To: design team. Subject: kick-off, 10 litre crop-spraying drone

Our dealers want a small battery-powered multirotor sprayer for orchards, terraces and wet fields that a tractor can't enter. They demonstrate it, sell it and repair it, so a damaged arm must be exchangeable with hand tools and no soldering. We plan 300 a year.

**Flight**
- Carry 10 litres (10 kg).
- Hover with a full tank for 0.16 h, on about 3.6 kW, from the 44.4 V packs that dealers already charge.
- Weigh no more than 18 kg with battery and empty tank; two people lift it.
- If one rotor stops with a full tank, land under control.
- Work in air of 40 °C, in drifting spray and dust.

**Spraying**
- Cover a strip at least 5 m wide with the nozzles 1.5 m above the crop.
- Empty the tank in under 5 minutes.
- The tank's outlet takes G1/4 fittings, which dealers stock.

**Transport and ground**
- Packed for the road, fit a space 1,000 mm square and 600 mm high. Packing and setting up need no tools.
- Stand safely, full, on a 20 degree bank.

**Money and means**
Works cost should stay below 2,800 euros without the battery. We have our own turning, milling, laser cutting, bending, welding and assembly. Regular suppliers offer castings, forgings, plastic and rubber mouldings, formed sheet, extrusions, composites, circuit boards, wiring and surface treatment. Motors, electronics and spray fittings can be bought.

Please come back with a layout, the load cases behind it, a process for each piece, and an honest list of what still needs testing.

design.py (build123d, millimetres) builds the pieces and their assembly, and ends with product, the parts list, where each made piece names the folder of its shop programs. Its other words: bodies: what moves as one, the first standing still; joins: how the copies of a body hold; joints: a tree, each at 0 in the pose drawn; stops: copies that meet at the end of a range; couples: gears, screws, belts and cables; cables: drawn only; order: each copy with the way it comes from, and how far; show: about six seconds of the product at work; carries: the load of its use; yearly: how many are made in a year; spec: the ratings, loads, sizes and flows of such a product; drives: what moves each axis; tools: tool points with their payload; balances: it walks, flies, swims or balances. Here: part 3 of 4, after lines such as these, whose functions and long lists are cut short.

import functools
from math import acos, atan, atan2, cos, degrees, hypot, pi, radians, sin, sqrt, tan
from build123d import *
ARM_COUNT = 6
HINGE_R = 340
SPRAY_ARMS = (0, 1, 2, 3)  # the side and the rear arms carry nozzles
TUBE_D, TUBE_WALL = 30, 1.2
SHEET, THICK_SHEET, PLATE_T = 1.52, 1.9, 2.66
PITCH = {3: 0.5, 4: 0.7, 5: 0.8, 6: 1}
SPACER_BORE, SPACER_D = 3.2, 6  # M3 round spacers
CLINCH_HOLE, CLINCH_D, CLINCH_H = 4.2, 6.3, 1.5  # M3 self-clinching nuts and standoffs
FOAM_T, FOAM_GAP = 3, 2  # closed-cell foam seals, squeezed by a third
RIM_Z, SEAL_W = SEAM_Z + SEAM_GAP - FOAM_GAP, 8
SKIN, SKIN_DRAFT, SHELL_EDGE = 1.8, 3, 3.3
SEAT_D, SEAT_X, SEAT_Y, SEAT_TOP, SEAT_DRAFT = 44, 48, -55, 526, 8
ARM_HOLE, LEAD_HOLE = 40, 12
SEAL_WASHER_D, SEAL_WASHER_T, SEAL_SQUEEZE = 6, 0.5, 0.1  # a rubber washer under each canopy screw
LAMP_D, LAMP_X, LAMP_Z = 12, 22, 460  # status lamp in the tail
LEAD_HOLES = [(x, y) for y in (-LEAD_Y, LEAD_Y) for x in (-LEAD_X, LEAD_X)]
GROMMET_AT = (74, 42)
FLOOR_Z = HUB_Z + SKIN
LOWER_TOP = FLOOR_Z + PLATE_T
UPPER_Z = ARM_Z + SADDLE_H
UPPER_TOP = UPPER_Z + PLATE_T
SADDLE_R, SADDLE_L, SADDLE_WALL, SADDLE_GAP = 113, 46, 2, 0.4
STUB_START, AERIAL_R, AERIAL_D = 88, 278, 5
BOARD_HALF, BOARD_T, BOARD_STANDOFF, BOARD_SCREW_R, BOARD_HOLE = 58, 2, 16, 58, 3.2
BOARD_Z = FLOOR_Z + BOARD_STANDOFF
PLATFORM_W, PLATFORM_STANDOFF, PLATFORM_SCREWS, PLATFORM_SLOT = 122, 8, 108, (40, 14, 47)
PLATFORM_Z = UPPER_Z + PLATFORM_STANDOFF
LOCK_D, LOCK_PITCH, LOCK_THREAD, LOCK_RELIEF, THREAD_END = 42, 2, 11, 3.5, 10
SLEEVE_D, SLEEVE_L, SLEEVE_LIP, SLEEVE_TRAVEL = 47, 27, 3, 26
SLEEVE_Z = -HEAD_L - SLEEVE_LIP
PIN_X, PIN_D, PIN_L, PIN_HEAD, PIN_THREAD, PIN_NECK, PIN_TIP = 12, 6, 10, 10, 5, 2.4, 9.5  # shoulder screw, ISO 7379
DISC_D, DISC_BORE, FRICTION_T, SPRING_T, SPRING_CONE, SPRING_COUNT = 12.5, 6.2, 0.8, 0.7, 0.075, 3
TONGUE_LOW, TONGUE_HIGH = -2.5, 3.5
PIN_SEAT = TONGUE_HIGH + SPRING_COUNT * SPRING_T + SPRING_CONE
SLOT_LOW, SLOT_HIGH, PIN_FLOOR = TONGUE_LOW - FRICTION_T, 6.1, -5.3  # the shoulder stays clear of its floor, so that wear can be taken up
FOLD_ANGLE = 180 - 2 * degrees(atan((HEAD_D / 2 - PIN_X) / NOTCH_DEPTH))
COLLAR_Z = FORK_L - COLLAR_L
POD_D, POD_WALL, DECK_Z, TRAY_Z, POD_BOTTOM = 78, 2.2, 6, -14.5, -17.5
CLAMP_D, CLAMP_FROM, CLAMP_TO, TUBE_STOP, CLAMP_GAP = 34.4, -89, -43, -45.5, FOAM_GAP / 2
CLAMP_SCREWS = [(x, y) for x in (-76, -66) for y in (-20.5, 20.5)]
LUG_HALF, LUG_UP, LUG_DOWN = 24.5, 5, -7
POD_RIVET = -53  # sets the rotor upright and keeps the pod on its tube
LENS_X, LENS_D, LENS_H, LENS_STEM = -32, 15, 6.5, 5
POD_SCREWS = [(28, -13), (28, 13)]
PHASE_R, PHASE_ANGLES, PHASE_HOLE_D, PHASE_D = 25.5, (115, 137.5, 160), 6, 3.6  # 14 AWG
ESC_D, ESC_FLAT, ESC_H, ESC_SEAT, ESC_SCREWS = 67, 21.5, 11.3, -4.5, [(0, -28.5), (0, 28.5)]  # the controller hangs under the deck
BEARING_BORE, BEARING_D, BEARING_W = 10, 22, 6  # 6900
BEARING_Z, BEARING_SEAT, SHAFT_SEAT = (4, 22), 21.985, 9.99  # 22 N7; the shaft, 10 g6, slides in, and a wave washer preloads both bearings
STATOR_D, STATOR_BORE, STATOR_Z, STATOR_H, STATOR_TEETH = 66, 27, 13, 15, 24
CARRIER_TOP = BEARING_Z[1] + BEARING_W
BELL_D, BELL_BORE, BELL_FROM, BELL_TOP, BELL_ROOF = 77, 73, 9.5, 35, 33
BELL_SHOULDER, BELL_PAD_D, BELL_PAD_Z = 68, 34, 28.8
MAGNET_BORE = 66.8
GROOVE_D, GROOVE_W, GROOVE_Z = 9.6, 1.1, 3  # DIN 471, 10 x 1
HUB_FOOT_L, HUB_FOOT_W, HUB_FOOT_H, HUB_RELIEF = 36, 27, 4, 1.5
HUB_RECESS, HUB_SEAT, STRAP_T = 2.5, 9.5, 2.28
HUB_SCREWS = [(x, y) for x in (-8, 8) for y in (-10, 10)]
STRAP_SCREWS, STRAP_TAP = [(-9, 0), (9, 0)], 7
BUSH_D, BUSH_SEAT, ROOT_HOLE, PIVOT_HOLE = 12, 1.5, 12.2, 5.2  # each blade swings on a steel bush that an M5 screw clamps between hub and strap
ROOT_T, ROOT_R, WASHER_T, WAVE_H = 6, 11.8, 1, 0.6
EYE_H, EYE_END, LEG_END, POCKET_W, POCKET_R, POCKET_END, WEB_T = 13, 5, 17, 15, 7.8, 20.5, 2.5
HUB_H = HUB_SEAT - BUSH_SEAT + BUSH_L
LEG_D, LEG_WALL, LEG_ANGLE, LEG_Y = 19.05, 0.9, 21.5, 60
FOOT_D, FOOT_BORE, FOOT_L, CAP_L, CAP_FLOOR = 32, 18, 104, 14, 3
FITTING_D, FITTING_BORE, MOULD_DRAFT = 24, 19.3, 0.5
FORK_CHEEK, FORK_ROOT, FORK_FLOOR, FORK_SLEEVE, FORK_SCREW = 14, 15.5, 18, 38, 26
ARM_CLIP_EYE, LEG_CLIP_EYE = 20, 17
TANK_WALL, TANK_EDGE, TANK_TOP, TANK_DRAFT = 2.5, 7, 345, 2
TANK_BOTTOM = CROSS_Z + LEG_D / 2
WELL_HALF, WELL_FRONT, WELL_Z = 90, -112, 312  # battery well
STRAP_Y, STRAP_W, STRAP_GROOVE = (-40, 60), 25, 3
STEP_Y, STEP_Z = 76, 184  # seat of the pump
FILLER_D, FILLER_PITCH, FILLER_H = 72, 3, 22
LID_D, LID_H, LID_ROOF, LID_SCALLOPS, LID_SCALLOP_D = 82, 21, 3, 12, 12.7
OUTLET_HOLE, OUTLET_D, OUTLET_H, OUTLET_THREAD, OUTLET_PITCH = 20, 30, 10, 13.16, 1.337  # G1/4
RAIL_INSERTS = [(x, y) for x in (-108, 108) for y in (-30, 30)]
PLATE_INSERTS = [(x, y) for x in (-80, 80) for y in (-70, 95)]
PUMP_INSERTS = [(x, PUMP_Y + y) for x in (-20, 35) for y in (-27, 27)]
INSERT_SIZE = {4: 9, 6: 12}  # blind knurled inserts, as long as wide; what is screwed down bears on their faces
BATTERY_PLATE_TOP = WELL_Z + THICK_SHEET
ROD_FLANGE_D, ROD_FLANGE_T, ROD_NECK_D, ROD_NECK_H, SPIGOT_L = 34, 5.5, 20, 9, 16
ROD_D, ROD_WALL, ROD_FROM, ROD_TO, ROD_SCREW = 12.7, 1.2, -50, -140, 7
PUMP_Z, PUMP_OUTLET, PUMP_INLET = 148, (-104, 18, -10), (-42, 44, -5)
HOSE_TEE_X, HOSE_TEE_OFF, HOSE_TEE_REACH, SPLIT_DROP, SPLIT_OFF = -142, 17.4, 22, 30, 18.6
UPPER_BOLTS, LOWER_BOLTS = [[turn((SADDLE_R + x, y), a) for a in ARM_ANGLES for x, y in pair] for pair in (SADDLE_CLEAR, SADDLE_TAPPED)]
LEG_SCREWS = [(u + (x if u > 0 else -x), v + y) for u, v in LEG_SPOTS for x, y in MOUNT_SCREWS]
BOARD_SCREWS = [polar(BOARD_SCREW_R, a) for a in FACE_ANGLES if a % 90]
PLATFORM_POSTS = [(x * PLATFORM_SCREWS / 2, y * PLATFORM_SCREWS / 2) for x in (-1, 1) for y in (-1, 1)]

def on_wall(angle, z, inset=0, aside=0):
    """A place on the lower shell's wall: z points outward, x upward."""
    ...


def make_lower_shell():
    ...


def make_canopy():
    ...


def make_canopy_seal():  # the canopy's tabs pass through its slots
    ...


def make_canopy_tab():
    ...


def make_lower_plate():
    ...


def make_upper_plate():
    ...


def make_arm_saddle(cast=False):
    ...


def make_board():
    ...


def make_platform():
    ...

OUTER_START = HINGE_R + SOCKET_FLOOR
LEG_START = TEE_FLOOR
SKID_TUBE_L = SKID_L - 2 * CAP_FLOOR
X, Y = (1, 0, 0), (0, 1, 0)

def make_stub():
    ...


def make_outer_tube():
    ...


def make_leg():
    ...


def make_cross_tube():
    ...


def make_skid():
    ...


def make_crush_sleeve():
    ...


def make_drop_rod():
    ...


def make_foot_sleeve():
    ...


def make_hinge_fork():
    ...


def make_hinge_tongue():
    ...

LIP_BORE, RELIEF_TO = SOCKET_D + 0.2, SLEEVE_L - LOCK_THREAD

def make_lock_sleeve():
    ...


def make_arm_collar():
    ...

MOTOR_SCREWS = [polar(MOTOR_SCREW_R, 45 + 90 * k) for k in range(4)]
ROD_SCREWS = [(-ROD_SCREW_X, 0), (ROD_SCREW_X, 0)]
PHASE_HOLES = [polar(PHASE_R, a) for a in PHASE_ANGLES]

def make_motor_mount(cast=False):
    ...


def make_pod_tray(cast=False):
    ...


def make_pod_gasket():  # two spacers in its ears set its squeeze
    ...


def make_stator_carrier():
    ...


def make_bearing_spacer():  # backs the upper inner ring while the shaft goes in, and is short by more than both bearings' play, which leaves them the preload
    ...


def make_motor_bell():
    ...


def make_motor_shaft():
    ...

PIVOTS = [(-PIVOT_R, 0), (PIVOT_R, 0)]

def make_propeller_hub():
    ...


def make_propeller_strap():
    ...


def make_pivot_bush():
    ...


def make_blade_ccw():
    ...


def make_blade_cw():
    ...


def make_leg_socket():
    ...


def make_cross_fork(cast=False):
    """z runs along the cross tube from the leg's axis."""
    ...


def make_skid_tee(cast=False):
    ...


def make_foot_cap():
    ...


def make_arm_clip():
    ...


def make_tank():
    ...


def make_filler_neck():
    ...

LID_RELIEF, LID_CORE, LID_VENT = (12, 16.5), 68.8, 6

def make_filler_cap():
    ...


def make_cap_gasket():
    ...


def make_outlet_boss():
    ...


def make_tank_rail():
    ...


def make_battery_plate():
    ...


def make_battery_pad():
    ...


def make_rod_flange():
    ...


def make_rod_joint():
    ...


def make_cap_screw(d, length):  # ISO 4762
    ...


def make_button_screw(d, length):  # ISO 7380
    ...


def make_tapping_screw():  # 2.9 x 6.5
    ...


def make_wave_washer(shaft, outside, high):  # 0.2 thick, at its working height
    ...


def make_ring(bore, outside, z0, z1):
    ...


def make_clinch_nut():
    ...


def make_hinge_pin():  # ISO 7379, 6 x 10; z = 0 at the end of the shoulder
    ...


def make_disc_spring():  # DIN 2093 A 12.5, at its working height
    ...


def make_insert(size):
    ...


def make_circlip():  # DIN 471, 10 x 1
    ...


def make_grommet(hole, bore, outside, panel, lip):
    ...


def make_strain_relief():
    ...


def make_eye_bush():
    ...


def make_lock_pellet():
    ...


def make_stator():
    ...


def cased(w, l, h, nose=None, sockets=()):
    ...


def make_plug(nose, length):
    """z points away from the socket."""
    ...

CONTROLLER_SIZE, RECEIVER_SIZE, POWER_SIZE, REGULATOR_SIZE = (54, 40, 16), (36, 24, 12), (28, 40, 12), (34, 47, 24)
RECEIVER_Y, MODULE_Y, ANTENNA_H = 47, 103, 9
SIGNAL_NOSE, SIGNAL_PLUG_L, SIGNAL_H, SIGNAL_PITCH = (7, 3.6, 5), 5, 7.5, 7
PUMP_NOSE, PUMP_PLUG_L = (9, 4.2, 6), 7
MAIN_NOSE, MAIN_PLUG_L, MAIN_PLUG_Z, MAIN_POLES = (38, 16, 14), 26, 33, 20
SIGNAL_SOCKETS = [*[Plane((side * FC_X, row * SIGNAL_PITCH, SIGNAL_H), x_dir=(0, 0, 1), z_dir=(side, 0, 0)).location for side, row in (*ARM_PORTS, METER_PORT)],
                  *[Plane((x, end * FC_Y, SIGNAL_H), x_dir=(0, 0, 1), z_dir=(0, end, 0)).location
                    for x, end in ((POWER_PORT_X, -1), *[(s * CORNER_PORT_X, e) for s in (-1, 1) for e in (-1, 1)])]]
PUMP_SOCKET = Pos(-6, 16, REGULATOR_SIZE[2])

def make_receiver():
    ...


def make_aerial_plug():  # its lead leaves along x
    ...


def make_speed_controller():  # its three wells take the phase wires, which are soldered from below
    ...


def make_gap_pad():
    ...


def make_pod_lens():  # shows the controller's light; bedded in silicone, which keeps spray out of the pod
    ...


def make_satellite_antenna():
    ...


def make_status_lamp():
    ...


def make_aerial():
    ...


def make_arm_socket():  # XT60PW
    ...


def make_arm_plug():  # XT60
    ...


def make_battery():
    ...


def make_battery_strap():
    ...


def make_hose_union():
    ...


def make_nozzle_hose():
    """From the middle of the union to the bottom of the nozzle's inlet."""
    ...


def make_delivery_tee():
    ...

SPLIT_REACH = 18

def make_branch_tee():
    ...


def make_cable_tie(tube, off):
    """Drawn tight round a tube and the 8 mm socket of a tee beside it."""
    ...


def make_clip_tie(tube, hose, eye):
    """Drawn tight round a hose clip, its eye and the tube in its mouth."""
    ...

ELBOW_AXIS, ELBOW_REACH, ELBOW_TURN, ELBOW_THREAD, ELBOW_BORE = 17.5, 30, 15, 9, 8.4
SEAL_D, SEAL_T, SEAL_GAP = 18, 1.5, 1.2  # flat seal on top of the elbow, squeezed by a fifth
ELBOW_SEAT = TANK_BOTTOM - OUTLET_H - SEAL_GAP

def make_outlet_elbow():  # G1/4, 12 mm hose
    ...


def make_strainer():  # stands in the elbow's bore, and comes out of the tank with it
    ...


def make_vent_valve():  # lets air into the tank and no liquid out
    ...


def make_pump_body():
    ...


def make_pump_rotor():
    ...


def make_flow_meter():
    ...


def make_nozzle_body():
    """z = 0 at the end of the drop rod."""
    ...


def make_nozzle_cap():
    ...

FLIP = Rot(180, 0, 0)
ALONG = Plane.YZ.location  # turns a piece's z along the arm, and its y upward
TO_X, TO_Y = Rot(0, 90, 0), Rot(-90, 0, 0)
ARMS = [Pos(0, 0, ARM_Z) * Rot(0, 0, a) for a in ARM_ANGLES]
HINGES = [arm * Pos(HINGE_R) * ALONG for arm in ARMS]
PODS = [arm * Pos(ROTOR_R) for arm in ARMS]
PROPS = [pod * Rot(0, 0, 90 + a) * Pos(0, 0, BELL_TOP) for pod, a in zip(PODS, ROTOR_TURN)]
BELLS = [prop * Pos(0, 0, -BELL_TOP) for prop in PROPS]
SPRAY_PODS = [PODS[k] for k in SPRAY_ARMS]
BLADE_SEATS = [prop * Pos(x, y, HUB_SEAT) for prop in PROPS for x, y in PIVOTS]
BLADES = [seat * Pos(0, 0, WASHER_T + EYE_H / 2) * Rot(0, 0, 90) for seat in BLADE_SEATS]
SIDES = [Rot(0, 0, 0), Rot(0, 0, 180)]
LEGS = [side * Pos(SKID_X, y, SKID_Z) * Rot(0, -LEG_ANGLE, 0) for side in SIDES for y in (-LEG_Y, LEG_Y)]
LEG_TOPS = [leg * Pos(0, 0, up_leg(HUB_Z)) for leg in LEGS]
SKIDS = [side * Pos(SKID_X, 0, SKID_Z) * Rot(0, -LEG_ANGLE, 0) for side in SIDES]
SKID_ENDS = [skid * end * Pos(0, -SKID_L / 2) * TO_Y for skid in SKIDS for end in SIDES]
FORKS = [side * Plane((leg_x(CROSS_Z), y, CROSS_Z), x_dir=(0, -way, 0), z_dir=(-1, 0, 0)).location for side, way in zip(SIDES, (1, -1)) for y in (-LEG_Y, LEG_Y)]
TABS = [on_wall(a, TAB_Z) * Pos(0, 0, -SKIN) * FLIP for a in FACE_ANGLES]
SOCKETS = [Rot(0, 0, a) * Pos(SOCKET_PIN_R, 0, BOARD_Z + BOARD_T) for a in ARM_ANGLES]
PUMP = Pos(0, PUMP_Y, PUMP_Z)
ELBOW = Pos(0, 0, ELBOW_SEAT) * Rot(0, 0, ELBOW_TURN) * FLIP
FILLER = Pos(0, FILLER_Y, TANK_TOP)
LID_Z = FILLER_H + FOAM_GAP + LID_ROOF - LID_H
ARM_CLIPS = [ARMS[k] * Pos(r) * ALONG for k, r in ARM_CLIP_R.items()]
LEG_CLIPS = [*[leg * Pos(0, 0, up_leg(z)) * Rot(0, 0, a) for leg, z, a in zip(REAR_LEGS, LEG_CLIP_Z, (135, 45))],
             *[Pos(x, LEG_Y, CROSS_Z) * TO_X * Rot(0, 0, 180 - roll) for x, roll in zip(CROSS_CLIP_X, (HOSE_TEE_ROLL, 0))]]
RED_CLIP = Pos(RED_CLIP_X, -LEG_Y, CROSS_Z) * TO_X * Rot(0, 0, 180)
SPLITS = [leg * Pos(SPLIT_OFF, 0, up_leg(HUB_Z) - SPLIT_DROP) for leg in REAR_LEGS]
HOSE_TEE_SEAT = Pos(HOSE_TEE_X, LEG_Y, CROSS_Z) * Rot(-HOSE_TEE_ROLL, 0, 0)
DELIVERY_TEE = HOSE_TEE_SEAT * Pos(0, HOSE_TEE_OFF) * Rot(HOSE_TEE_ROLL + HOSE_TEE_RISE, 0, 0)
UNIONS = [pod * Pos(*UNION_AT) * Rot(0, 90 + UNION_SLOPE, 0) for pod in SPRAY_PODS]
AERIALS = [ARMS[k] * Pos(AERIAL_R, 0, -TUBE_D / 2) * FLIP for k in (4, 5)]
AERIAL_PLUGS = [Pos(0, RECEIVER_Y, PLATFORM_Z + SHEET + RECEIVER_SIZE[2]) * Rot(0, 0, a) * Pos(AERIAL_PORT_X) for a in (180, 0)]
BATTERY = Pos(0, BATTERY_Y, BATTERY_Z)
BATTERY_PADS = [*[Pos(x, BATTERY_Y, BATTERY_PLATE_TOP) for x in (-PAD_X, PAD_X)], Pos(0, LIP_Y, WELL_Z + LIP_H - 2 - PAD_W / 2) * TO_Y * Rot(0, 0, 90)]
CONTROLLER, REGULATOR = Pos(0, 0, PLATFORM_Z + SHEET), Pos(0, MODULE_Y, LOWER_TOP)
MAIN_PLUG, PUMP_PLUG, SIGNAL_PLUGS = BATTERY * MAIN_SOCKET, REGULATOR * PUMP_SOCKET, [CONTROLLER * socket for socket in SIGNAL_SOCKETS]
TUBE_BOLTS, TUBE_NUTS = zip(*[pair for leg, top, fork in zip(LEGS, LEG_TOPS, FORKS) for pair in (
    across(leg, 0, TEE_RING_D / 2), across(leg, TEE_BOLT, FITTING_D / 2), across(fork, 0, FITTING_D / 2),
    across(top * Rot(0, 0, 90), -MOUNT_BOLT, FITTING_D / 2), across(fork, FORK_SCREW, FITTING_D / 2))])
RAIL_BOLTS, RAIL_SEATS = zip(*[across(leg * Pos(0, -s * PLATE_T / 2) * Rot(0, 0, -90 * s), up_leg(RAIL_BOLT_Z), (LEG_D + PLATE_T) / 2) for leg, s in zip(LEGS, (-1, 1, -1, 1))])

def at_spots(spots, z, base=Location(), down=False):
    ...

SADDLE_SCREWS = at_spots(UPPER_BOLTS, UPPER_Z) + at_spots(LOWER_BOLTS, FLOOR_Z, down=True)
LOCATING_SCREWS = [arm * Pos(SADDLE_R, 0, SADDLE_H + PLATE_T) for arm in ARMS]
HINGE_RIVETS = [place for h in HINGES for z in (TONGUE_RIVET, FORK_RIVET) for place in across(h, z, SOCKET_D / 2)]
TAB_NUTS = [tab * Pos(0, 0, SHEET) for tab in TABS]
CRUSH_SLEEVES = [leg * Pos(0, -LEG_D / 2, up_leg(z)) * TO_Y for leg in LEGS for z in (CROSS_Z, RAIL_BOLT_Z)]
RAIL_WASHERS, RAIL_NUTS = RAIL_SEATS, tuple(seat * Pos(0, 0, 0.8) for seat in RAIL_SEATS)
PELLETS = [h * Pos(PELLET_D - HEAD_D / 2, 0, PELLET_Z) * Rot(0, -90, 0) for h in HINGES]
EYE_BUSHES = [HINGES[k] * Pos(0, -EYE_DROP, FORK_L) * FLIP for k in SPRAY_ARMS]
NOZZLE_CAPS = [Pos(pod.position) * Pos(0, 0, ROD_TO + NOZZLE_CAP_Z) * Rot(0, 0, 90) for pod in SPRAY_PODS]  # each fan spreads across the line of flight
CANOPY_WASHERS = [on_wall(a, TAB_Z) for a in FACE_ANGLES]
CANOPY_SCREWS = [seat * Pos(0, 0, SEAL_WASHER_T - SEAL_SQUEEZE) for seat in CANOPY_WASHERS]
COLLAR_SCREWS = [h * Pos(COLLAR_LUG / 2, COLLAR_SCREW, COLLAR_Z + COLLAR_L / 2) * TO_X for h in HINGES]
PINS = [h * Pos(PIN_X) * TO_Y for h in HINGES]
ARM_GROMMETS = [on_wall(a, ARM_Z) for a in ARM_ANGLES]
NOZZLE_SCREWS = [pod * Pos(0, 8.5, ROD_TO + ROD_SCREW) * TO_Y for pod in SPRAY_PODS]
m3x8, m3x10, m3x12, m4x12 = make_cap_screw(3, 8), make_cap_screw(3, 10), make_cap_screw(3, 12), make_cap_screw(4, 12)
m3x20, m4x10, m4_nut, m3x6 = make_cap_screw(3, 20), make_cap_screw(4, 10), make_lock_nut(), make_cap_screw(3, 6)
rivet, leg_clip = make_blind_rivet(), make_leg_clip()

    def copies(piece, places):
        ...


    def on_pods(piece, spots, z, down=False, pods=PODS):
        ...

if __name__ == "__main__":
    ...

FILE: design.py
    assembly = Compound(children=[
        Location() * make_lower_shell(),  # Lower shell-1
        Location() * make_canopy(),  # Canopy-1
        Pos(0, 0, RIM_Z - (FOAM_T - FOAM_GAP) / 2) * make_canopy_seal(),  # Canopy seal-1
        *copies(make_canopy_tab(), TABS),  # Canopy tab
        *copies(make_clinch_nut(), TAB_NUTS),  # Tab nut
        *copies(make_ring(3.1, SEAL_WASHER_D, 0, SEAL_WASHER_T), CANOPY_WASHERS),  # Canopy washer
        *copies(make_button_screw(3, 8), CANOPY_SCREWS),  # Canopy screw
        *copies(make_grommet(ARM_HOLE, TUBE_D, 45, 2, 2.2), ARM_GROMMETS),  # Arm grommet
        Pos(*GROMMET_AT, FLOOR_Z) * make_grommet(LEAD_HOLE, 8, 16, SKIN, 2),  # Lead grommet-1
        *copies(make_strain_relief(), at_spots(LEAD_HOLES, FLOOR_Z, down=True)),  # Strain relief
        Pos(0, 0, FLOOR_Z) * make_lower_plate(),  # Lower plate-1
        Pos(0, 0, UPPER_Z) * make_upper_plate(),  # Upper plate-1
        *copies(make_arm_saddle(), [arm * Pos(SADDLE_R) * way for way in (FLIP, Location()) for arm in ARMS]),  # Arm saddle
        *copies(make_cap_screw(3, 35), SADDLE_SCREWS),  # Saddle screw
        *copies(m3x10, at_spots(LOWER_BOLTS, UPPER_TOP)),  # Plate screw
        *copies(m3x12, LOCATING_SCREWS),  # Locating screw
        Pos(0, 0, BOARD_Z) * make_board(),  # Distribution board-1
        *copies(make_ring(3, CLINCH_HOLE, 0, BOARD_STANDOFF), at_spots(BOARD_SCREWS, FLOOR_Z)),  # Board standoff
        *copies(m3x8, at_spots(BOARD_SCREWS, BOARD_Z + BOARD_T)),  # Board screw
        *copies(make_arm_socket(), SOCKETS),  # Arm socket
        *copies(make_arm_plug(), SOCKETS),  # Arm plug
        Pos(0, 0, PLATFORM_Z) * make_platform(),  # Platform-1
        *copies(make_ring(3, CLINCH_HOLE, 0, PLATFORM_STANDOFF), at_spots(PLATFORM_POSTS, UPPER_Z)),  # Platform standoff
        *copies(m3x6, at_spots(PLATFORM_POSTS, PLATFORM_Z + SHEET)),  # Platform screw
        CONTROLLER * cased(*CONTROLLER_SIZE, SIGNAL_NOSE, SIGNAL_SOCKETS),  # Flight controller-1
        *copies(make_plug(SIGNAL_NOSE, SIGNAL_PLUG_L), SIGNAL_PLUGS),  # Signal plug
        Pos(0, RECEIVER_Y, PLATFORM_Z + SHEET) * make_receiver(),  # Receiver-1
        *copies(make_aerial_plug(), AERIAL_PLUGS),  # Aerial plug
        Pos(0, -MODULE_Y, LOWER_TOP) * cased(*POWER_SIZE),  # Power module-1
        REGULATOR * cased(*REGULATOR_SIZE, PUMP_NOSE, [PUMP_SOCKET]),  # Pump regulator-1
        PUMP_PLUG * make_plug(PUMP_NOSE, PUMP_PLUG_L),  # Pump plug-1
        *copies(make_satellite_antenna(), at_spots([(-SEAT_X, SEAT_Y), (SEAT_X, SEAT_Y)], SEAT_TOP - SKIN)),  # Satellite antenna
        on_wall(90, LAMP_Z, aside=LAMP_X) * make_status_lamp(),  # Status lamp-1
        *copies(make_aerial(), AERIALS),  # Aerial

        *copies(make_stub(), [arm * Pos(STUB_START) * ALONG for arm in ARMS]),  # Stub
        *copies(make_hinge_fork(), HINGES),  # Hinge fork
        *copies(make_hinge_tongue(), HINGES),  # Hinge tongue
        *copies(make_hinge_pin(), [pin * Pos(0, 0, PIN_SEAT - PIN_L) for pin in PINS]),  # Hinge pin
        *copies(make_ring(DISC_BORE, DISC_D, SLOT_LOW, TONGUE_LOW), PINS),  # Friction disc
        *copies(make_disc_spring(), [pin * Pos(0, 0, TONGUE_HIGH + n * SPRING_T) for pin in PINS for n in range(SPRING_COUNT)]),  # Disc spring
        *copies(make_lock_pellet(), PELLETS),  # Lock pellet
        *copies(make_lock_sleeve(), [h * Pos(0, 0, SLEEVE_Z) for h in HINGES]),  # Lock sleeve
        *copies(rivet, HINGE_RIVETS),  # Hinge rivet
        *copies(make_arm_collar(), [h * Pos(0, 0, COLLAR_Z) for h in HINGES]),  # Arm collar
        *copies(make_eye_bush(), EYE_BUSHES),  # Eye bush
        *copies(m4x12, COLLAR_SCREWS),  # Collar screw
        *copies(make_outer_tube(), [arm * Pos(OUTER_START) * ALONG for arm in ARMS]),  # Outer tube

        *copies(make_motor_mount(), PODS),  # Motor mount
        *copies(make_pod_tray(), PODS),  # Pod tray
        *on_pods(make_pod_gasket(), [(0, 0)], -FOAM_T / 2),  # Pod gasket
        *on_pods(make_ring(SPACER_BORE, SPACER_D, 0, FOAM_GAP), POD_SCREWS, -CLAMP_GAP),  # Pod spacer
        *on_pods(make_grommet(PHASE_HOLE_D, 4, 9, POD_WALL, 1.5), PHASE_HOLES, DECK_Z),  # Phase grommet
        *on_pods(rivet, [(POD_RIVET, 0)], CLAMP_D / 2),  # Pod rivet
        *on_pods(make_pod_lens(), [(LENS_X, 0)], POD_BOTTOM),  # Pod lens
        *on_pods(m3x12, CLAMP_SCREWS, LUG_UP),  # Clamp screw
        *on_pods(m3x20, POD_SCREWS, TRAY_Z, down=True),  # Pod screw
        *copies(make_speed_controller(), PODS),  # Speed controller
        *on_pods(m3x10, ESC_SCREWS, ESC_SEAT, down=True),  # Controller screw
        *on_pods(make_gap_pad(), [(0, 0)], -ESC_H),  # Gap pad
        *copies(make_stator_carrier(), PODS),  # Stator carrier
        *on_pods(m3x6, MOTOR_SCREWS, DECK_Z - POD_WALL, down=True),  # Motor screw
        *on_pods(make_stator(), [(0, 0)], STATOR_Z),  # Stator
        *copies(make_ring(14.4, BEARING_D, 0, BEARING_W), [pod * Pos(0, 0, z) for pod in PODS for z in BEARING_Z]),  # Bearing outer ring
        *copies(make_ring(BEARING_BORE, 13.8, 0, BEARING_W), [pod * Pos(0, 0, z) for pod in PODS for z in BEARING_Z]),  # Bearing inner ring
        *on_pods(make_bearing_spacer(), [(0, 0)], BEARING_Z[0] + BEARING_W),  # Bearing spacer
        *copies(make_motor_shaft(), BELLS),  # Motor shaft
        *on_pods(make_circlip(), [(0, 0)], GROOVE_Z),  # Circlip
        *on_pods(make_wave_washer(BEARING_BORE, 13.5, BELL_PAD_Z - CARRIER_TOP), [(0, 0)], CARRIER_TOP),  # Bearing wave washer
        *copies(make_motor_bell(), BELLS),  # Motor bell
        *on_pods(make_ring(MAGNET_BORE, BELL_BORE - 0.1, 0, STATOR_H), [(0, 0)], STATOR_Z),  # Magnet ring

        *copies(make_propeller_hub(), PROPS),  # Propeller hub
        *on_pods(m3x10, HUB_SCREWS, HUB_FOOT_H, pods=PROPS),  # Hub screw
        *on_pods(make_propeller_strap(), [(0, 0)], HUB_H, pods=PROPS),  # Propeller strap
        *on_pods(m3x8, STRAP_SCREWS, HUB_H + STRAP_T, pods=PROPS),  # Strap screw
        *on_pods(make_cap_screw(5, 25), PIVOTS, HUB_H + STRAP_T, pods=PROPS),  # Pivot screw
        *on_pods(make_pivot_bush(), PIVOTS, HUB_SEAT - BUSH_SEAT, pods=PROPS),  # Pivot bush
        *copies(make_ring(13, 24, 0, WASHER_T), BLADE_SEATS),  # Blade washer
        *on_pods(make_wave_washer(BUSH_D, 18, WAVE_H), PIVOTS, HUB_SEAT + WASHER_T + EYE_H, pods=PROPS),  # Blade wave washer
        *copies(make_blade_ccw(), [b for n, b in enumerate(BLADES) if n // 2 % 2 == 0]),  # Blade CCW
        *copies(make_blade_cw(), [b for n, b in enumerate(BLADES) if n // 2 % 2 == 1]),  # Blade CW

        *copies(make_leg_socket(), LEG_TOPS),  # Leg socket
        *copies(m4x10, at_spots(LEG_SCREWS, LOWER_TOP)),  # Leg screw
        *copies(make_leg(), [leg * Pos(0, 0, LEG_START) for leg in LEGS]),  # Leg
        *copies(make_skid_tee(), LEGS),  # Skid tee
        *copies(make_skid(), [skid * Pos(0, -SKID_TUBE_L / 2) * TO_Y for skid in SKIDS]),  # Skid
        *copies(make_foot_sleeve(), [end * Pos(0, 0, CAP_L) for end in SKID_ENDS]),  # Foot sleeve
        *copies(make_foot_cap(), SKID_ENDS),  # Foot cap
        *copies(make_cross_fork(), FORKS),  # Cross fork
        *copies(make_cross_tube(), [fork * Pos(0, 0, FORK_FLOOR) for fork in FORKS[:2]]),  # Cross tube
        *copies(make_crush_sleeve(), CRUSH_SLEEVES),  # Crush sleeve
        *copies(make_ring(4.3, 9, 0, 0.8), RAIL_WASHERS),  # Rail washer
        *copies(make_cap_screw(4, 30), TUBE_BOLTS + RAIL_BOLTS),  # Tube bolt
        *copies(m4_nut, TUBE_NUTS + RAIL_NUTS),  # Tube nut

        Location() * make_tank(),  # Tank-1
        FILLER * make_filler_neck(),  # Filler neck-1
        FILLER * Pos(0, 0, LID_Z) * make_filler_cap(),  # Filler cap-1
        FILLER * Pos(0, 0, FILLER_H + FOAM_GAP - FOAM_T) * make_cap_gasket(),  # Cap gasket-1
        Pos(0, 0, TANK_BOTTOM) * make_outlet_boss(),  # Outlet boss-1
        FILLER * Pos(0, 0, LID_Z + LID_H) * make_vent_valve(),  # Vent valve-1
        Pos(0, 0, ELBOW_SEAT + ELBOW_THREAD) * make_strainer(),  # Strainer-1
        Pos(0, 0, ELBOW_SEAT + SEAL_GAP / 2) * make_ring(13.2, SEAL_D, -SEAL_T / 2, SEAL_T / 2),  # Outlet seal-1
        ELBOW * make_outlet_elbow(),  # Outlet elbow-1
        *copies(make_insert(6), at_spots(RAIL_INSERTS, TANK_TOP)),  # Rail insert
        *copies(make_insert(4), at_spots(PLATE_INSERTS, WELL_Z) + at_spots(PUMP_INSERTS, STEP_Z, down=True)),  # Tank insert
        *copies(make_tank_rail(), [side * Pos(0, 0, TANK_TOP) for side in SIDES]),  # Tank rail
        *copies(make_ring(6.4, 12, 0, 1.6), at_spots(RAIL_INSERTS, TANK_TOP + PLATE_T)),  # Slot washer
        *copies(make_button_screw(6, 12), at_spots(RAIL_INSERTS, TANK_TOP + PLATE_T + 1.6)),  # Rail screw
        Pos(0, 0, WELL_Z) * make_battery_plate(),  # Battery plate-1
        *copies(make_button_screw(4, 8), at_spots(PLATE_INSERTS, BATTERY_PLATE_TOP)),  # Battery plate screw

        *copies(make_battery_pad(), BATTERY_PADS),  # Battery pad
        BATTERY * make_battery(),  # Battery-1
        *copies(make_battery_strap(), at_spots([(0, y) for y in STRAP_Y], WELL_Z)),  # Battery strap
        MAIN_PLUG * make_plug(MAIN_NOSE, MAIN_PLUG_L),  # Battery plug-1

        PUMP * make_pump_body(),  # Pump-1
        PUMP * make_pump_rotor(),  # Pump rotor-1
        *copies(m4x10, at_spots(PUMP_INSERTS, STEP_Z - 3, down=True)),  # Pump screw
        PUMP * Pos(*PUMP_INLET) * make_flow_meter(),  # Flow meter-1
        DELIVERY_TEE * make_delivery_tee(),  # Delivery tee-1
        HOSE_TEE_SEAT * Pos(HOSE_TEE_REACH - 6) * ALONG * make_cable_tie(LEG_D, HOSE_TEE_OFF),  # Cross tube tie-1
        *copies(make_branch_tee(), SPLITS),  # Branch tee
        *copies(make_cable_tie(FITTING_D, SPLIT_OFF), [tee * Pos(-SPLIT_OFF, 0, 6 - SPLIT_REACH) for tee in SPLITS]),  # Leg tie
        *copies(make_hose_union(), UNIONS),  # Hose union
        *copies(make_nozzle_hose(), SPRAY_PODS),  # Nozzle hose
        *copies(make_arm_clip(), ARM_CLIPS),  # Arm clip
        *copies(leg_clip, LEG_CLIPS),  # Leg clip
        *copies(make_clip_tie(TUBE_D, 6, ARM_CLIP_EYE), ARM_CLIPS),  # Arm clip tie
        *copies(make_clip_tie(LEG_D, 8, LEG_CLIP_EYE), LEG_CLIPS),  # Leg clip tie
        RED_CLIP * leg_clip,  # Red clip-1
        *on_pods(make_rod_flange(), [(0, 0)], POD_BOTTOM, pods=SPRAY_PODS),  # Rod flange
        *on_pods(m3x10, ROD_SCREWS, POD_BOTTOM - ROD_FLANGE_T, down=True, pods=SPRAY_PODS),  # Rod screw
        *on_pods(make_rod_joint(), [(0, 0)], POD_BOTTOM - ROD_NECK_H, pods=SPRAY_PODS),  # Rod joint
        *on_pods(make_drop_rod(), [(0, 0)], ROD_TO, pods=SPRAY_PODS),  # Drop rod
        *on_pods(make_nozzle_body(), [(0, 0)], ROD_TO, pods=SPRAY_PODS),  # Nozzle body
        *copies(make_nozzle_cap(), NOZZLE_CAPS),  # Nozzle cap
        *copies(make_tapping_screw(), NOZZLE_SCREWS),  # Nozzle screw
    ])


# ================================================================ the product
def made(folder, material, finish, **more):
    return {"folder": folder, "material": material, "finish": finish, **more}


def bought(name, finish, material, grams, **more):
    return {"bought": name, "finish": finish, "material": material, "grams": grams, **more}


def standard(name, finish="stainless steel"):
    return {"bought": name, "finish": finish}


def thread(male, d, pitch, z0, z1):
    return {"male": male, "d": d, "pitch": pitch, "from": [0, 0, z0], "to": [0, 0, z1]}


ALLOY, SOFT_ALLOY, CASTING, NYLON = "aluminium 6061-T6", "aluminium 5052-H32", "aluminium A380", "PA6-GF30"
BLACK, BLACK_PLASTIC, WHITE, DARK_STEEL = "#18181b paint", "#1c1c1f plastic", "#f6f6fa plastic", "blackened steel"
ANODISED, MILKY, GREEN = "#18181b anodised", "#e6e6ea plastic", "#1f9e68 plastic"
MOTOR, PUMP_UNIT, NOZZLE = "frameless outrunner motor 6615, 150 KV, 60 V, 2000 W", "diaphragm pump with its DC motor, 12 V 45 W, 5 l/min, 6 bar", "flat fan nozzle 110-015 with anti-drip valve, 6 mm hose"
PIECES = {
    "Lower shell": made("lower_shell", "ASA", "#e9eaf6 plastic"), "Canopy": made("canopy", "ASA", WHITE), "Canopy tab": made("canopy_tab", SOFT_ALLOY, "aluminium"),
    "Canopy seal": made("canopy_seal", "foam", WHITE),
    "Lower plate": made("lower_plate", ALLOY, ANODISED), "Upper plate": made("upper_plate", ALLOY, ANODISED), "Platform": made("platform", ALLOY, ANODISED),
    "Arm saddle": made("arm_saddle", CASTING, "aluminium"), "Distribution board": made("distribution_board", "FR4", "green"),
    "Stub": made("stub", ALLOY, ANODISED), "Outer tube": made("outer_tube", ALLOY, ANODISED), "Arm collar": made("arm_collar", ALLOY, ANODISED),
    "Hinge fork": made("hinge_fork", ALLOY, ANODISED, threads=[thread(True, LOCK_D, LOCK_PITCH, 0, THREAD_END)]),
    "Hinge tongue": made("hinge_tongue", ALLOY, ANODISED),
    "Lock sleeve": made("lock_sleeve", ALLOY, ANODISED, threads=[thread(False, LOCK_D, LOCK_PITCH, RELIEF_TO, SLEEVE_L)]),
    "Motor mount": made("motor_mount", CASTING, BLACK), "Pod tray": made("pod_tray", CASTING, BLACK), "Pod gasket": made("pod_gasket", "foam", "black rubber"),
    "Stator carrier": made("stator_carrier", ALLOY, "aluminium"), "Motor bell": made("motor_bell", ALLOY, ANODISED), "Motor shaft": made("motor_shaft", "stainless steel 303", "stainless steel"),
    "Bearing spacer": made("bearing_spacer", ALLOY, "aluminium"),
    "Propeller hub": made("propeller_hub", ALLOY, ANODISED), "Propeller strap": made("propeller_strap", ALLOY, ANODISED), "Pivot bush": made("pivot_bush", "stainless steel 303", "stainless steel"),
    "Blade CCW": made("blade_ccw", NYLON, "#34343c plastic"), "Blade CW": made("blade_cw", NYLON, "#34343c plastic"),
    "Leg socket": made("leg_socket", ALLOY, ANODISED), "Leg": made("leg", ALLOY, ANODISED), "Skid": made("skid", ALLOY, ANODISED), "Cross tube": made("cross_tube", ALLOY, ANODISED),
    "Skid tee": made("skid_tee", NYLON, BLACK_PLASTIC), "Cross fork": made("cross_fork", NYLON, BLACK_PLASTIC), "Crush sleeve": made("crush_sleeve", ALLOY, "aluminium"),
    "Foot sleeve": made("foot_sleeve", "foam", "#8c8c8e plastic"), "Foot cap": made("foot_cap", "rubber EPDM", "black rubber"),
    "Tank": made("tank", "HDPE", MILKY), "Outlet boss": made("outlet_boss", "HDPE", MILKY),
    "Filler neck": made("filler_neck", "HDPE", MILKY, threads=[thread(True, FILLER_D, FILLER_PITCH, 8, FILLER_H)]),
    "Filler cap": made("filler_cap", "HDPE", MILKY, threads=[thread(False, FILLER_D, FILLER_PITCH, 0, LID_RELIEF[0])]),
    "Cap gasket": made("cap_gasket", "foam", "black rubber"), "Battery pad": made("battery_pad", "rubber EPDM", "black rubber"),
    "Tank rail": made("tank_rail", SOFT_ALLOY, "aluminium"), "Battery plate": made("battery_plate", SOFT_ALLOY, "aluminium"),
    "Arm clip": made("arm_clip", "PA6", BLACK_PLASTIC, flexible=True), "Leg clip": made("leg_clip", "PA6", BLACK_PLASTIC, flexible=True), "Red clip": made("leg_clip", "PA6", "#b3202c plastic", flexible=True),
    "Rod flange": made("rod_flange", ALLOY, ANODISED), "Rod joint": made("rod_joint", "silicone", "black rubber"), "Drop rod": made("drop_rod", ALLOY, ANODISED),

    "Tab nut": standard("CLINCH M3"), "Board standoff": standard("STANDOFF M3x16"), "Platform standoff": standard("STANDOFF M3x8"), "Canopy screw": standard("ISO7380 M3x8", DARK_STEEL),
    "Saddle screw": standard("ISO4762 M3x35"), "Plate screw": standard("ISO4762 M3x10"), "Locating screw": standard("ISO4762 M3x12"), "Board screw": standard("ISO4762 M3x8"), "Platform screw": standard("ISO4762 M3x6"),
    **{name: bought("blind rivet 4 x 8, dome, aluminium, grip 3 to 5", ANODISED, "aluminium", 0.7, set=True) for name in ("Hinge rivet", "Pod rivet")},
    "Disc spring": bought("disc spring DIN 2093 A, 12.5 x 6.2 x 0.7, 660 N", DARK_STEEL, "spring steel 51CrV4", 0.5, flexible=True),
    "Friction disc": bought("friction washer 12.5 x 6.2 x 0.8, phenolic fabric laminate", "brown plastic", "phenolic laminate", 0.1),
    "Collar screw": standard("ISO4762 M4x12", DARK_STEEL), "Clamp screw": standard("ISO4762 M3x12"), "Pod screw": standard("ISO4762 M3x20", DARK_STEEL), "Motor screw": standard("ISO4762 M3x6"),
    "Controller screw": standard("ISO4762 M3x10"),
    "Bearing outer ring": standard("BEARING 6900"), "Bearing inner ring": standard("BEARING 6900"),
    "Hub screw": standard("ISO4762 M3x10", DARK_STEEL), "Strap screw": standard("ISO4762 M3x8", DARK_STEEL), "Pivot screw": standard("ISO4762 M5x25", DARK_STEEL),
    "Blade washer": bought("plastic washer M12, 13 x 24 x 1, thin, nylon", BLACK_PLASTIC, "pa66", 0.36),
    "Blade wave washer": bought("wave spring washer 12 x 18 x 0.2, for 12 mm shaft, 30 N", "stainless steel", "stainless spring steel 301", 0.22, flexible=True),
    "Bearing wave washer": bought("wave spring washer 10 x 13.5 x 0.2, for 10 mm shaft, 30 N", "stainless steel", "stainless spring steel 301", 0.1, flexible=True),
    "Leg screw": standard("ISO4762 M4x10"), "Tube bolt": standard("ISO4762 M4x30"), "Tube nut": standard("ISO10511 M4"), "Rail washer": standard("ISO7089 M4"),
    **{name: bought(f"blind heat-set insert M{size}, {INSERT_SIZE[size]} x {INSERT_SIZE[size]}, knurled", "brass", "brass", grams, threads=[thread(False, size, PITCH[size], 0, 1.5 - INSERT_SIZE[size])])
       for name, size, grams in (("Rail insert", 6, 9), ("Tank insert", 4, 4))},
    "Rail screw": standard("ISO7380 M6x12"), "Slot washer": standard("ISO7089 M6"), "Battery plate screw": standard("ISO7380 M4x8"),
    "Pump screw": standard("ISO4762 M4x10"), "Rod screw": standard("ISO4762 M3x10", DARK_STEEL), "Nozzle screw": standard("TAPPING 2.9x6.5"),
    "Hinge pin": bought("shoulder screw 6 x 10, M5, ISO 7379, 12.9", DARK_STEEL, "alloy steel 12.9", 5.9, threads=[thread(True, PIN_THREAD, PITCH[PIN_THREAD], -PIN_NECK, -PIN_TIP)]),
    "Lock pellet": bought("thread-locking pellet 4.3 x 4.4, polyurethane 90 Shore A", "black rubber", "polyurethane rubber", 0.1),
    "Eye bush": bought("nylon snap bush for an 8 mm hole, 6.5 bore, 14 grip", BLACK_PLASTIC, "PA6", 0.3, flexible=True),
    "Strain relief": bought("strain relief bushing, hole 12.7 x 11.4, round cord 6.2, panel to 3.2", BLACK_PLASTIC, "PA6", 1.6),
    "Phase grommet": bought("rubber grommet for a 6 mm hole, 6 x 4, 2 mm panel", "black rubber", "rubber", 0.2, flexible=True),
    "Canopy washer": bought("rubber sealing washer M3, 3.1 x 6 x 0.5", "black rubber", "rubber", 0.02, flexible=True),
    "Circlip": bought("shaft circlip DIN 471 10 x 1, groove 9.6 x 1.1", DARK_STEEL, "spring steel", 0.4, flexible=True),
    "Pod spacer": bought("aluminium round spacer M3 x 2, plain, outside 6", "aluminium", "aluminium", 0.1),
    "Outlet seal": bought("flat sealing washer G1/4, 13.2 x 18 x 1.5", "black rubber", "rubber FKM", 0.3),
    "Gap pad": bought("self-adhesive thermal gap pad 36 x 40 x 1.5, 3 W/mK", "grey plastic", "silicone", 5),
    "Pod lens": bought("panel lens 15 mm with light pipe for a 5 mm hole, opal", MILKY, "PC", 1.2),
    "Arm grommet": bought("rubber grommet for a 40 mm hole, 40 x 30, 2 mm panel", "black rubber", "rubber", 7, flexible=True),
    "Lead grommet": bought("rubber grommet for a 12 mm hole, 12 x 8, 2 mm panel", "black rubber", "rubber", 1, flexible=True),

    "Stator": bought(MOTOR, "copper", "electrical steel and copper", 170), "Magnet ring": bought(MOTOR, "steel", "steel and neodymium magnets", 75),
    "Speed controller": bought("potted round field-oriented speed controller 80 A, 80 V, 100 V surge", BLACK_PLASTIC, "epoxy", 70),
    "Arm socket": bought("XT60PW board socket, 60 A", "yellow plastic", "PA6", 4), "Arm plug": bought("XT60 cable plug, 60 A", "yellow plastic", "PA6", 4),
    "Flight controller": bought("flight controller for sprayers with gyroscopes and barometer, 5 V 3 W", "dark grey paint", "aluminium", 56),
    "Receiver": bought("radio receiver 2.4 GHz, 5 V 1 W, with two MMCX aerial sockets", "grey plastic", "ABS", 17), "Power module": bought("power module 20 to 100 V in, 5 V 3 A out", BLACK, "aluminium", 25),
    "Pump regulator": bought("pump regulator 20 to 100 V in, 12 V 6 A out", BLACK, "aluminium", 72),
    "Satellite antenna": bought("satellite receiver with compass, 5 V 0.4 W", BLACK_PLASTIC, "ABS", 20), "Status lamp": bought("status LED module 12 mm, 5 V 0.3 W", "green plastic", "PC", 4),
    **{name: bought("whip aerial 2.4 GHz, push-in, its lead with a right-angle MMCX plug", finish, material, grams)
       for name, finish, material, grams in (("Aerial", BLACK_PLASTIC, "TPU", 3), ("Aerial plug", "brass", "brass", 1))},
    "Battery": bought("lithium polymer battery 12S 44.4 V 16 Ah 20C with protection, thermistor and keyed socket", "#dcdce0 plastic", "lithium polymer cells", 4200),
    "Battery strap": bought("hook-and-loop strap 25 x 500", "#c8c8cc plastic", "fabric", 12, flexible=True),
    "Battery plug": bought("keyed two-pole anti-spark plug, 10 mm contacts, 180 A, 400 A peak", BLACK_PLASTIC, "PA6", 40),
    "Signal plug": bought("keyed signal plug, four poles, 2 A", BLACK_PLASTIC, "PA6", 0.3), "Pump plug": bought("XT30 cable plug, 15 A", "yellow plastic", "PA6", 1),
    "Pump": bought(PUMP_UNIT, BLACK_PLASTIC, "PP", 290), "Pump rotor": bought(PUMP_UNIT, "steel", "steel", 100),
    "Flow meter": bought("turbine flow meter 0.3 to 6 l/min, 5 V, 12 mm push-in", BLACK_PLASTIC, "acetal", 25),
    "Strainer": bought("finger strainer 11 x 40, 50 mesh, with barbed stem", "stainless steel", "stainless steel 316", 6),
    "Vent valve": bought("duckbill vent valve for a 6 mm hole, 3 mm panel", MILKY, "silicone", 0.4),
    "Nozzle hose": bought("polyurethane hose 6 x 4, 10 bar", "clear", "TPU", 2.4, flexible=True),
    "Outlet elbow": bought("push-in elbow G1/4, 12 mm tube, 10 bar", BLACK_PLASTIC, "PBT", 26, threads=[thread(True, OUTLET_THREAD, OUTLET_PITCH, 0, -ELBOW_THREAD)]),
    "Delivery tee": bought("push-in reducing tee 12 to 8 mm", BLACK_PLASTIC, "PBT", 14), "Branch tee": bought("push-in reducing tee 8 to 6 mm", "#1d2350 plastic", "PBT", 8),
    **{name: bought("cable tie 2.5 x 140", BLACK_PLASTIC, "PA6", 0.4, flexible=True) for name in ("Cross tube tie", "Leg clip tie", "Leg tie")},
    "Arm clip tie": bought("cable tie 2.5 x 160", BLACK_PLASTIC, "PA6", 0.4, flexible=True),
    "Hose union": bought("push-in straight union 6 mm", BLACK_PLASTIC, "PBT", 4),
    "Nozzle body": bought(NOZZLE, "#6fc7a2 plastic", "acetal", 20), "Nozzle cap": bought(NOZZLE, GREEN, "acetal", 7)}


def each(name, count, k=0):
    """The names of the k-th set of so many copies."""
    return [f"{name}-{k * count + n + 1}" for n in range(count)]


def one(name, k=0):
    return f"{name}-{k + 1}"


def point(place, *at):
    return list((place * Pos(*at)).position)


def way(place, *towards):
    return list(((place * Pos(*(towards or (0, 0, 1)))).position - place.position).normalized())


ALL = range(ARM_COUNT)
TURNING = [1 - 2 * (k % 2) for k in ALL]  # anticlockwise, clockwise
BLADE_NAMES = [[one("Blade CW" if k % 2 else "Blade CCW", k // 2 * 2 + n) for n in (0, 1)] for k in ALL]
FLANGE_SET = {"Eye bush": 1, "Arm clip": 1, "Arm clip tie": 1, "Hose union": 1, "Nozzle hose": 1, "Rod flange": 1, "Rod screw": 2, "Rod joint": 1, "Drop rod": 1, "Nozzle body": 1, "Nozzle cap": 1, "Nozzle screw": 1}
ARM_SET = {"Hinge fork": 1, "Hinge pin": 1, "Friction disc": 1, "Disc spring": SPRING_COUNT, "Arm collar": 1, "Collar screw": 1, "Outer tube": 1,
           "Motor mount": 1, "Pod rivet": 1, "Pod tray": 1, "Pod lens": 1, "Pod gasket": 1, "Pod spacer": 2, "Clamp screw": 4, "Pod screw": 2,
           "Phase grommet": 3, "Speed controller": 1, "Controller screw": 2, "Gap pad": 1, "Stator carrier": 1, "Motor screw": 4, "Stator": 1, "Bearing outer ring": 2}
ROTOR_SET = {"Motor bell": 1, "Bearing inner ring": 2, "Bearing spacer": 1, "Bearing wave washer": 1, "Motor shaft": 1, "Circlip": 1, "Magnet ring": 1, "Propeller hub": 1, "Hub screw": 4, "Propeller strap": 1, "Strap screw": 2,
             "Pivot screw": 2, "Pivot bush": 2, "Blade washer": 2, "Blade wave washer": 2}


def kit(counts, k):
    return [copy for name, count in counts.items() for copy in each(name, count, k)]


# A rotor lifts 42 N at 3600 rpm and 1.4 N m, which is loaded hover, and 93 N at 5350 rpm and its peak of 3 N m; 6200 rpm is the controller's limit.
BODIES = {"frame": ["Lower plate-1"], "pump rotor": ["Pump rotor-1"], "filler cap": ["Filler cap-1", "Cap gasket-1", "Vent valve-1"]}
JOINTS, STOPS, COUPLES, DRIVES = [], [], [], []
UNLOCKED = -360 * SLEEVE_TRAVEL / LOCK_PITCH
for k in ALL:
    n, after, second = k + 1, (k + 1) % ARM_COUNT + 1, (k + 2) % ARM_COUNT + 1
    BODIES[f"sleeve {n}"] = [one("Lock sleeve", k)]
    BODIES[f"arm {n}"] = kit(ARM_SET, k) + each("Hinge rivet", 2, 2 * k + 1) + (kit(FLANGE_SET, k) if k in SPRAY_ARMS else [])
    BODIES[f"rotor {n}"] = kit(ROTOR_SET, k)
    JOINTS += [
        {"name": f"lock {n}", "type": "turn-slide", "on": "frame", "moves": f"sleeve {n}", "at": point(HINGES[k], 0, 0, 0), "axis": way(HINGES[k]),
         "range": {"slide": [-SLEEVE_TRAVEL, 0], "turn": [UNLOCKED, 0]}, "holds_by": [one("Lock pellet", k), one("Lock sleeve", k)]},
        {"name": f"fold {n}", "type": "hinge", "on": "frame", "moves": f"arm {n}", "at": point(HINGES[k], PIN_X, 0, 0), "axis": [0, 0, 1], "range": [0, FOLD_ANGLE],
         "after": {**{f"lock {arm}.turn": UNLOCKED for arm in (n, after, second)}, f"fold {second}": 60, f"fold {after}": 106},
         "holds_by": [one("Disc spring", SPRING_COUNT * k), one("Hinge tongue", k)]},
        {"name": f"rotor {n}", "type": "hinge", "on": f"arm {n}", "moves": f"rotor {n}", "at": point(PODS[k], 0, 0, STATOR_Z), "axis": [0, 0, 1]}]
    STOPS += [{"joint": f"lock {n}.slide", "at": 0, "between": [one("Lock sleeve", k), one("Hinge tongue", k)]},
              {"joint": f"lock {n}.slide", "at": -SLEEVE_TRAVEL, "between": [one("Lock sleeve", k), one("Hinge rivet", 4 * k)]},
              *[{"joint": f"fold {n}", "at": at, "between": [one("Hinge tongue", k), one("Hinge fork", k)]} for at in (0, FOLD_ANGLE)]]
    # The sleeve is captive on the stub, and the fork's thread leads it; its last 16 mm back to the rivets are free
    COUPLES.append({"follows": f"lock {n}.slide", "drive": f"lock {n}.turn", "ratio": LOCK_PITCH / 360, "between": [one("Lock sleeve", k), one("Hinge fork", k)]})
    DRIVES.append({"joint": f"rotor {n}", "by": [one("Stator", k), one("Magnet ring", k)], "rated": 1.5, "peak": 3, "speed": 6200 * 6, "brake": False})
    for b, (letter, span) in enumerate((("a", [0, 180]), ("b", [-180, 0]))):
        BODIES[f"blade {n}{letter}"] = [BLADE_NAMES[k][b]]
        JOINTS.append({"name": f"blade {n}{letter}", "type": "hinge", "on": f"rotor {n}", "moves": f"blade {n}{letter}", "at": point(BLADES[2 * k + b], 0, 0, 0), "axis": [0, 0, 1], "range": span,
                       "holds_by": [one("Blade wave washer", 2 * k + b), BLADE_NAMES[k][b]]})
        STOPS += [{"joint": f"blade {n}{letter}", "at": at, "between": [BLADE_NAMES[k][b], one("Propeller hub", k)]} for at in span]
JOINTS += [{"name": "pump", "type": "hinge", "on": "frame", "moves": "pump rotor", "at": point(PUMP, 0, 0, 0), "axis": X},
           {"name": "filler", "type": "screw", "on": "frame", "moves": "filler cap", "at": point(FILLER, 0, 0, FILLER_H), "axis": [0, 0, 1], "pitch": FILLER_PITCH,
            "range": [0, 360 * (FILLER_H - LID_Z + 1) / FILLER_PITCH], "comes_out": True}]
DRIVES.append({"joint": "pump", "by": ["Pump-1", "Pump rotor-1"], "rated": 0.12, "peak": 0.3, "speed": 3000 * 6, "brake": False})

JOINS = [
    *[[standoff, plate, "press"] for name, plate in (("Board standoff", "Lower plate-1"), ("Platform standoff", "Upper plate-1")) for standoff in each(name, 4)],
    ["Lead grommet-1", "Lower shell-1", "snap"], *[[bushing, "Lower plate-1", "snap"] for bushing in each("Strain relief", len(LEAD_HOLES))],
    ["Canopy seal-1", "Canopy-1", "glue"], *[[pad, "Battery plate-1", "glue"] for pad in each("Battery pad", len(BATTERY_PADS))],
    ["Flight controller-1", "Platform-1", "glue"], ["Receiver-1", "Platform-1", "glue"], ["Power module-1", "Lower plate-1", "glue"], ["Pump regulator-1", "Lower plate-1", "glue"],
    ["Status lamp-1", "Lower shell-1", "glue"], *[[puck, "Canopy-1", "glue"] for puck in each("Satellite antenna", 2)],
    ["Aerial-1", "Stub-5", "snap"], ["Aerial-2", "Stub-6", "snap"],
    ["Filler neck-1", "Tank-1", "weld"], ["Outlet boss-1", "Tank-1", "weld"],  # spin welds
    ["Cap gasket-1", "Filler cap-1", "press"], ["Vent valve-1", "Filler cap-1", "snap"],
    *[[insert, "Tank-1", "press"] for insert in each("Rail insert", 4) + each("Tank insert", 8)],  # their knurl is melted into moulded bosses
    *[[strap, piece, "tie"] for strap in each("Battery strap", 2) for piece in ("Battery-1", "Battery plate-1")],  # drawn tight and closed by hook and loop
    # Sprung contacts hold the plugs, a collet the flow meter and barbs the strainer; each comes apart by hand
    ["Battery plug-1", "Battery-1", "press"], ["Pump plug-1", "Pump regulator-1", "press"], *[[plug, "Receiver-1", "press"] for plug in each("Aerial plug", 2)], *[[plug, "Flight controller-1", "press"] for plug in each("Signal plug", len(SIGNAL_PLUGS))],
    ["Flow meter-1", "Pump-1", "press"], ["Strainer-1", "Outlet elbow-1", "press"],
    *[[tie, piece, "tie"] for tie, *pair in (("Cross tube tie-1", "Delivery tee-1", "Cross tube-2"), ("Leg tie-1", "Branch tee-1", "Leg socket-2"), ("Leg tie-2", "Branch tee-2", "Leg socket-3")) for piece in pair],
    # The hose clips have no screw: they spring over their tubes, and a tie draws them tight
    *[join for n, tube in enumerate(("Leg-2", "Leg-3", "Cross tube-2", "Cross tube-2")) for join in ([one("Leg clip", n), tube, "clamp"], [one("Leg clip tie", n), one("Leg clip", n), "tie"])],
    ["Red clip-1", "Cross tube-1", "clamp"],
    *[[one(name, n), one("Skid", n // 2), "press"] for name in ("Foot sleeve", "Foot cap") for n in range(4)]]
for k in ALL:
    JOINS += [[one(a, k), one(b, k), how] for a, b, how in (
        ("Tab nut", "Canopy tab", "press"), ("Arm plug", "Arm socket", "press"), ("Arm collar", "Hinge fork", "clamp"),
        ("Hinge tongue", "Stub", "glue"), ("Lock pellet", "Hinge tongue", "press"), ("Pod lens", "Pod tray", "glue"),
        ("Motor mount", "Outer tube", "clamp"), ("Pod tray", "Outer tube", "clamp"), ("Gap pad", "Speed controller", "glue"), ("Stator", "Stator carrier", "glue"),
        ("Magnet ring", "Motor bell", "glue"), ("Motor shaft", "Motor bell", "press"), ("Circlip", "Motor shaft", "snap"))]
    JOINS += [[one("Canopy tab", k), "Canopy-1", "glue"], [one("Arm grommet", k), "Lower shell-1", "snap"], [one("Arm socket", k), "Distribution board-1", "solder"],
              *[[grommet, one("Motor mount", k), "snap"] for grommet in each("Phase grommet", 3, k)],
              *[[one("Arm saddle", k + half), one("Stub", k), "clamp"] for half in (0, ARM_COUNT)],
              *[[ring, one("Stator carrier", k), "press"] for ring in each("Bearing outer ring", 2, k)]]
for k in SPRAY_ARMS:
    JOINS += [[one("Arm clip", k), one("Outer tube", k), "clamp"], [one("Rod joint", k), one("Rod flange", k), "press"], [one("Rod joint", k), one("Drop rod", k), "press"],
              [one("Eye bush", k), one("Arm collar", k), "snap"], [one("Arm clip tie", k), one("Arm clip", k), "tie"],
              *[[one("Nozzle hose", k), one(name, k), "press"] for name in ("Hose union", "Nozzle body")]]  # push-in collets


# ---------------------------------------------------------------- order of assembly
ABOVE, BELOW = [0, 0, 1], [0, 0, -1]


def put(names, towards=None, travel=30):
    names = [names] if isinstance(names, str) else names
    return {"put": names, "from": list(towards), "travel": travel} if towards else {"put": names}


def fit(name, places, which, travel=30, side=1):
    """Those copies, each from the side of its own z."""
    return [put(one(name, n), way(places[n], 0, 0, side), travel) for n in which]


def built(name, steps, towards, travel):
    return [{"group": name, "steps": steps}, put("@" + name, towards, travel)]


def bolted(which):
    return [step for n in which for step in fit("Tube bolt", TUBE_BOLTS + RAIL_BOLTS, [n], 35) + fit("Tube nut", TUBE_NUTS + RAIL_NUTS, [n], 12)]


def side_frame(s):
    legs, inward, rising = (2 * s, 2 * s + 1), way(SIDES[s], -1, 0, 0), way(SKIDS[s])
    steps = [put(one("Skid", s))]
    for n in legs:
        end = way(SKID_ENDS[n], 0, 0, -1)
        steps += [put(one("Skid tee", n), end, 200), put(one("Foot sleeve", n), end, 130), put(one("Foot cap", n), end, 20), put(one("Leg", n), rising, 40), put(each("Crush sleeve", 2, n), end, 22),
                  put(one("Cross fork", n), inward, 30), put(one("Leg socket", n), rising, 40), *bolted(range(5 * n, 5 * n + 4))]
    steps.append(put(one("Tank rail", s), inward, 60))
    for n in legs:
        bolt, nut = bolted([len(TUBE_BOLTS) + n])
        steps += [bolt, *fit("Rail washer", RAIL_WASHERS, [n], 12), nut]
    return built(f"side frame {s + 1}", steps, way(SIDES[s], 1, 0, 0), 120)


def arm_unit(k):
    n, out, back = k + 1, way(HINGES[k]), way(HINGES[k], 0, 0, -1)
    rings = [[one("Bearing outer ring", 2 * k + b), one("Bearing inner ring", 2 * k + b)] for b in (0, 1)]
    bell = built(f"bell {n}", [put(one("Motor bell", k)), put(one("Magnet ring", k), BELOW), put(one("Motor shaft", k), ABOVE, 40)], ABOVE, 40)
    motor = built(f"motor {n}", [put(one("Stator carrier", k)), put(rings[0], BELOW, 12), put(one("Bearing spacer", k), ABOVE, 25), put(rings[1], ABOVE, 12),
                                 put(one("Stator", k), ABOVE), put(one("Bearing wave washer", k), ABOVE, 8), *bell, put(one("Circlip", k), BELOW, 8)], ABOVE, 20)
    inner = built(f"inner arm {n}", [put(one("Hinge tongue", k)), *fit("Lock pellet", PELLETS, [k], 8), put(one("Stub", k), back, 50)], back, 20)
    tray = built(f"tray {n}", [put(one("Pod tray", k)), put(one("Pod lens", k), BELOW, 10), put(one("Pod gasket", k), ABOVE, 10), put(each("Pod spacer", 2, k), ABOVE, 10)], BELOW, 30)
    return built(f"arm unit {n}", [
        put(one("Motor mount", k)), put(each("Phase grommet", 3, k), ABOVE, 8), *motor, put(each("Motor screw", 4, k), BELOW, 12), put(one("Outer tube", k), BELOW), put(one("Pod rivet", k), ABOVE, 12),
        *built(f"fork {n}", [put(one("Hinge fork", k)), put(one("Arm collar", k), out, 20)], back, 40), *fit("Hinge rivet", HINGE_RIVETS, (4 * k + 2, 4 * k + 3), 12), *fit("Collar screw", COLLAR_SCREWS, [k]),
        *inner, *[put(disc, way(HINGES[k], 1, 0, 0), 18) for disc in [one("Friction disc", k), *each("Disc spring", SPRING_COUNT, k)]], put(one("Hinge pin", k), ABOVE),
        put(one("Lock sleeve", k), back, HINGE_R - STUB_START + SLEEVE_L), *fit("Hinge rivet", HINGE_RIVETS, (4 * k, 4 * k + 1), 12),
        put(one("Speed controller", k), BELOW, 20), put(each("Controller screw", 2, k), BELOW, 20), put(one("Gap pad", k), BELOW, 10),
        *tray, put(each("Pod screw", 2, k), BELOW), put(each("Clamp screw", 4, k), ABOVE)], out, 90)


def drop_rod(k):
    return built(f"drop rod {k + 1}", [
        put(one("Drop rod", k)), put(one("Rod joint", k), ABOVE), put([one("Nozzle body", k), one("Nozzle cap", k)], BELOW, 20), *fit("Nozzle screw", NOZZLE_SCREWS, [k], 12),
        put(one("Nozzle hose", k), ABOVE, 20), *fit("Hose union", UNIONS, [k], 20, side=-1)], BELOW, 25)


HUB_STEPS = [
    put("Lower shell-1"), *built("floor", [put("Lower plate-1"), put(each("Board standoff", 4), BELOW, 20)], ABOVE, 60),
    put("Lead grommet-1", ABOVE, 60), put(each("Strain relief", len(LEAD_HOLES)), BELOW, 15), *fit("Arm grommet", ARM_GROMMETS, ALL, 15), put("Status lamp-1", way(on_wall(90, LAMP_Z)), 15),
    put(["Power module-1", "Pump regulator-1"], ABOVE, 60),
    *built("board", [put("Distribution board-1"), put(each("Arm socket", 6), ABOVE, 10)], ABOVE, 50), put(each("Board screw", 4), ABOVE, 60), put(each("Arm saddle", 6), ABOVE, 60),
    *[step for k in ALL for step in arm_unit(k)],
    *[{"put": [one("Arm plug", k)], "path": [list(Vector(way(ARMS[k], 1, 0, 0)) * 9), [0, 0, 50]]} for k in ALL], put(each("Arm saddle", 6, 1), ABOVE, 40),
    put(each("Saddle screw", len(UPPER_BOLTS)), ABOVE, 40), put(each("Saddle screw", len(LOWER_BOLTS), 1), BELOW, 40),
    *built("lid plate", [put("Upper plate-1"), put(each("Platform standoff", 4), BELOW, 12)], ABOVE, 20), put(each("Plate screw", len(LOWER_BOLTS)) + each("Locating screw", 6), ABOVE)]
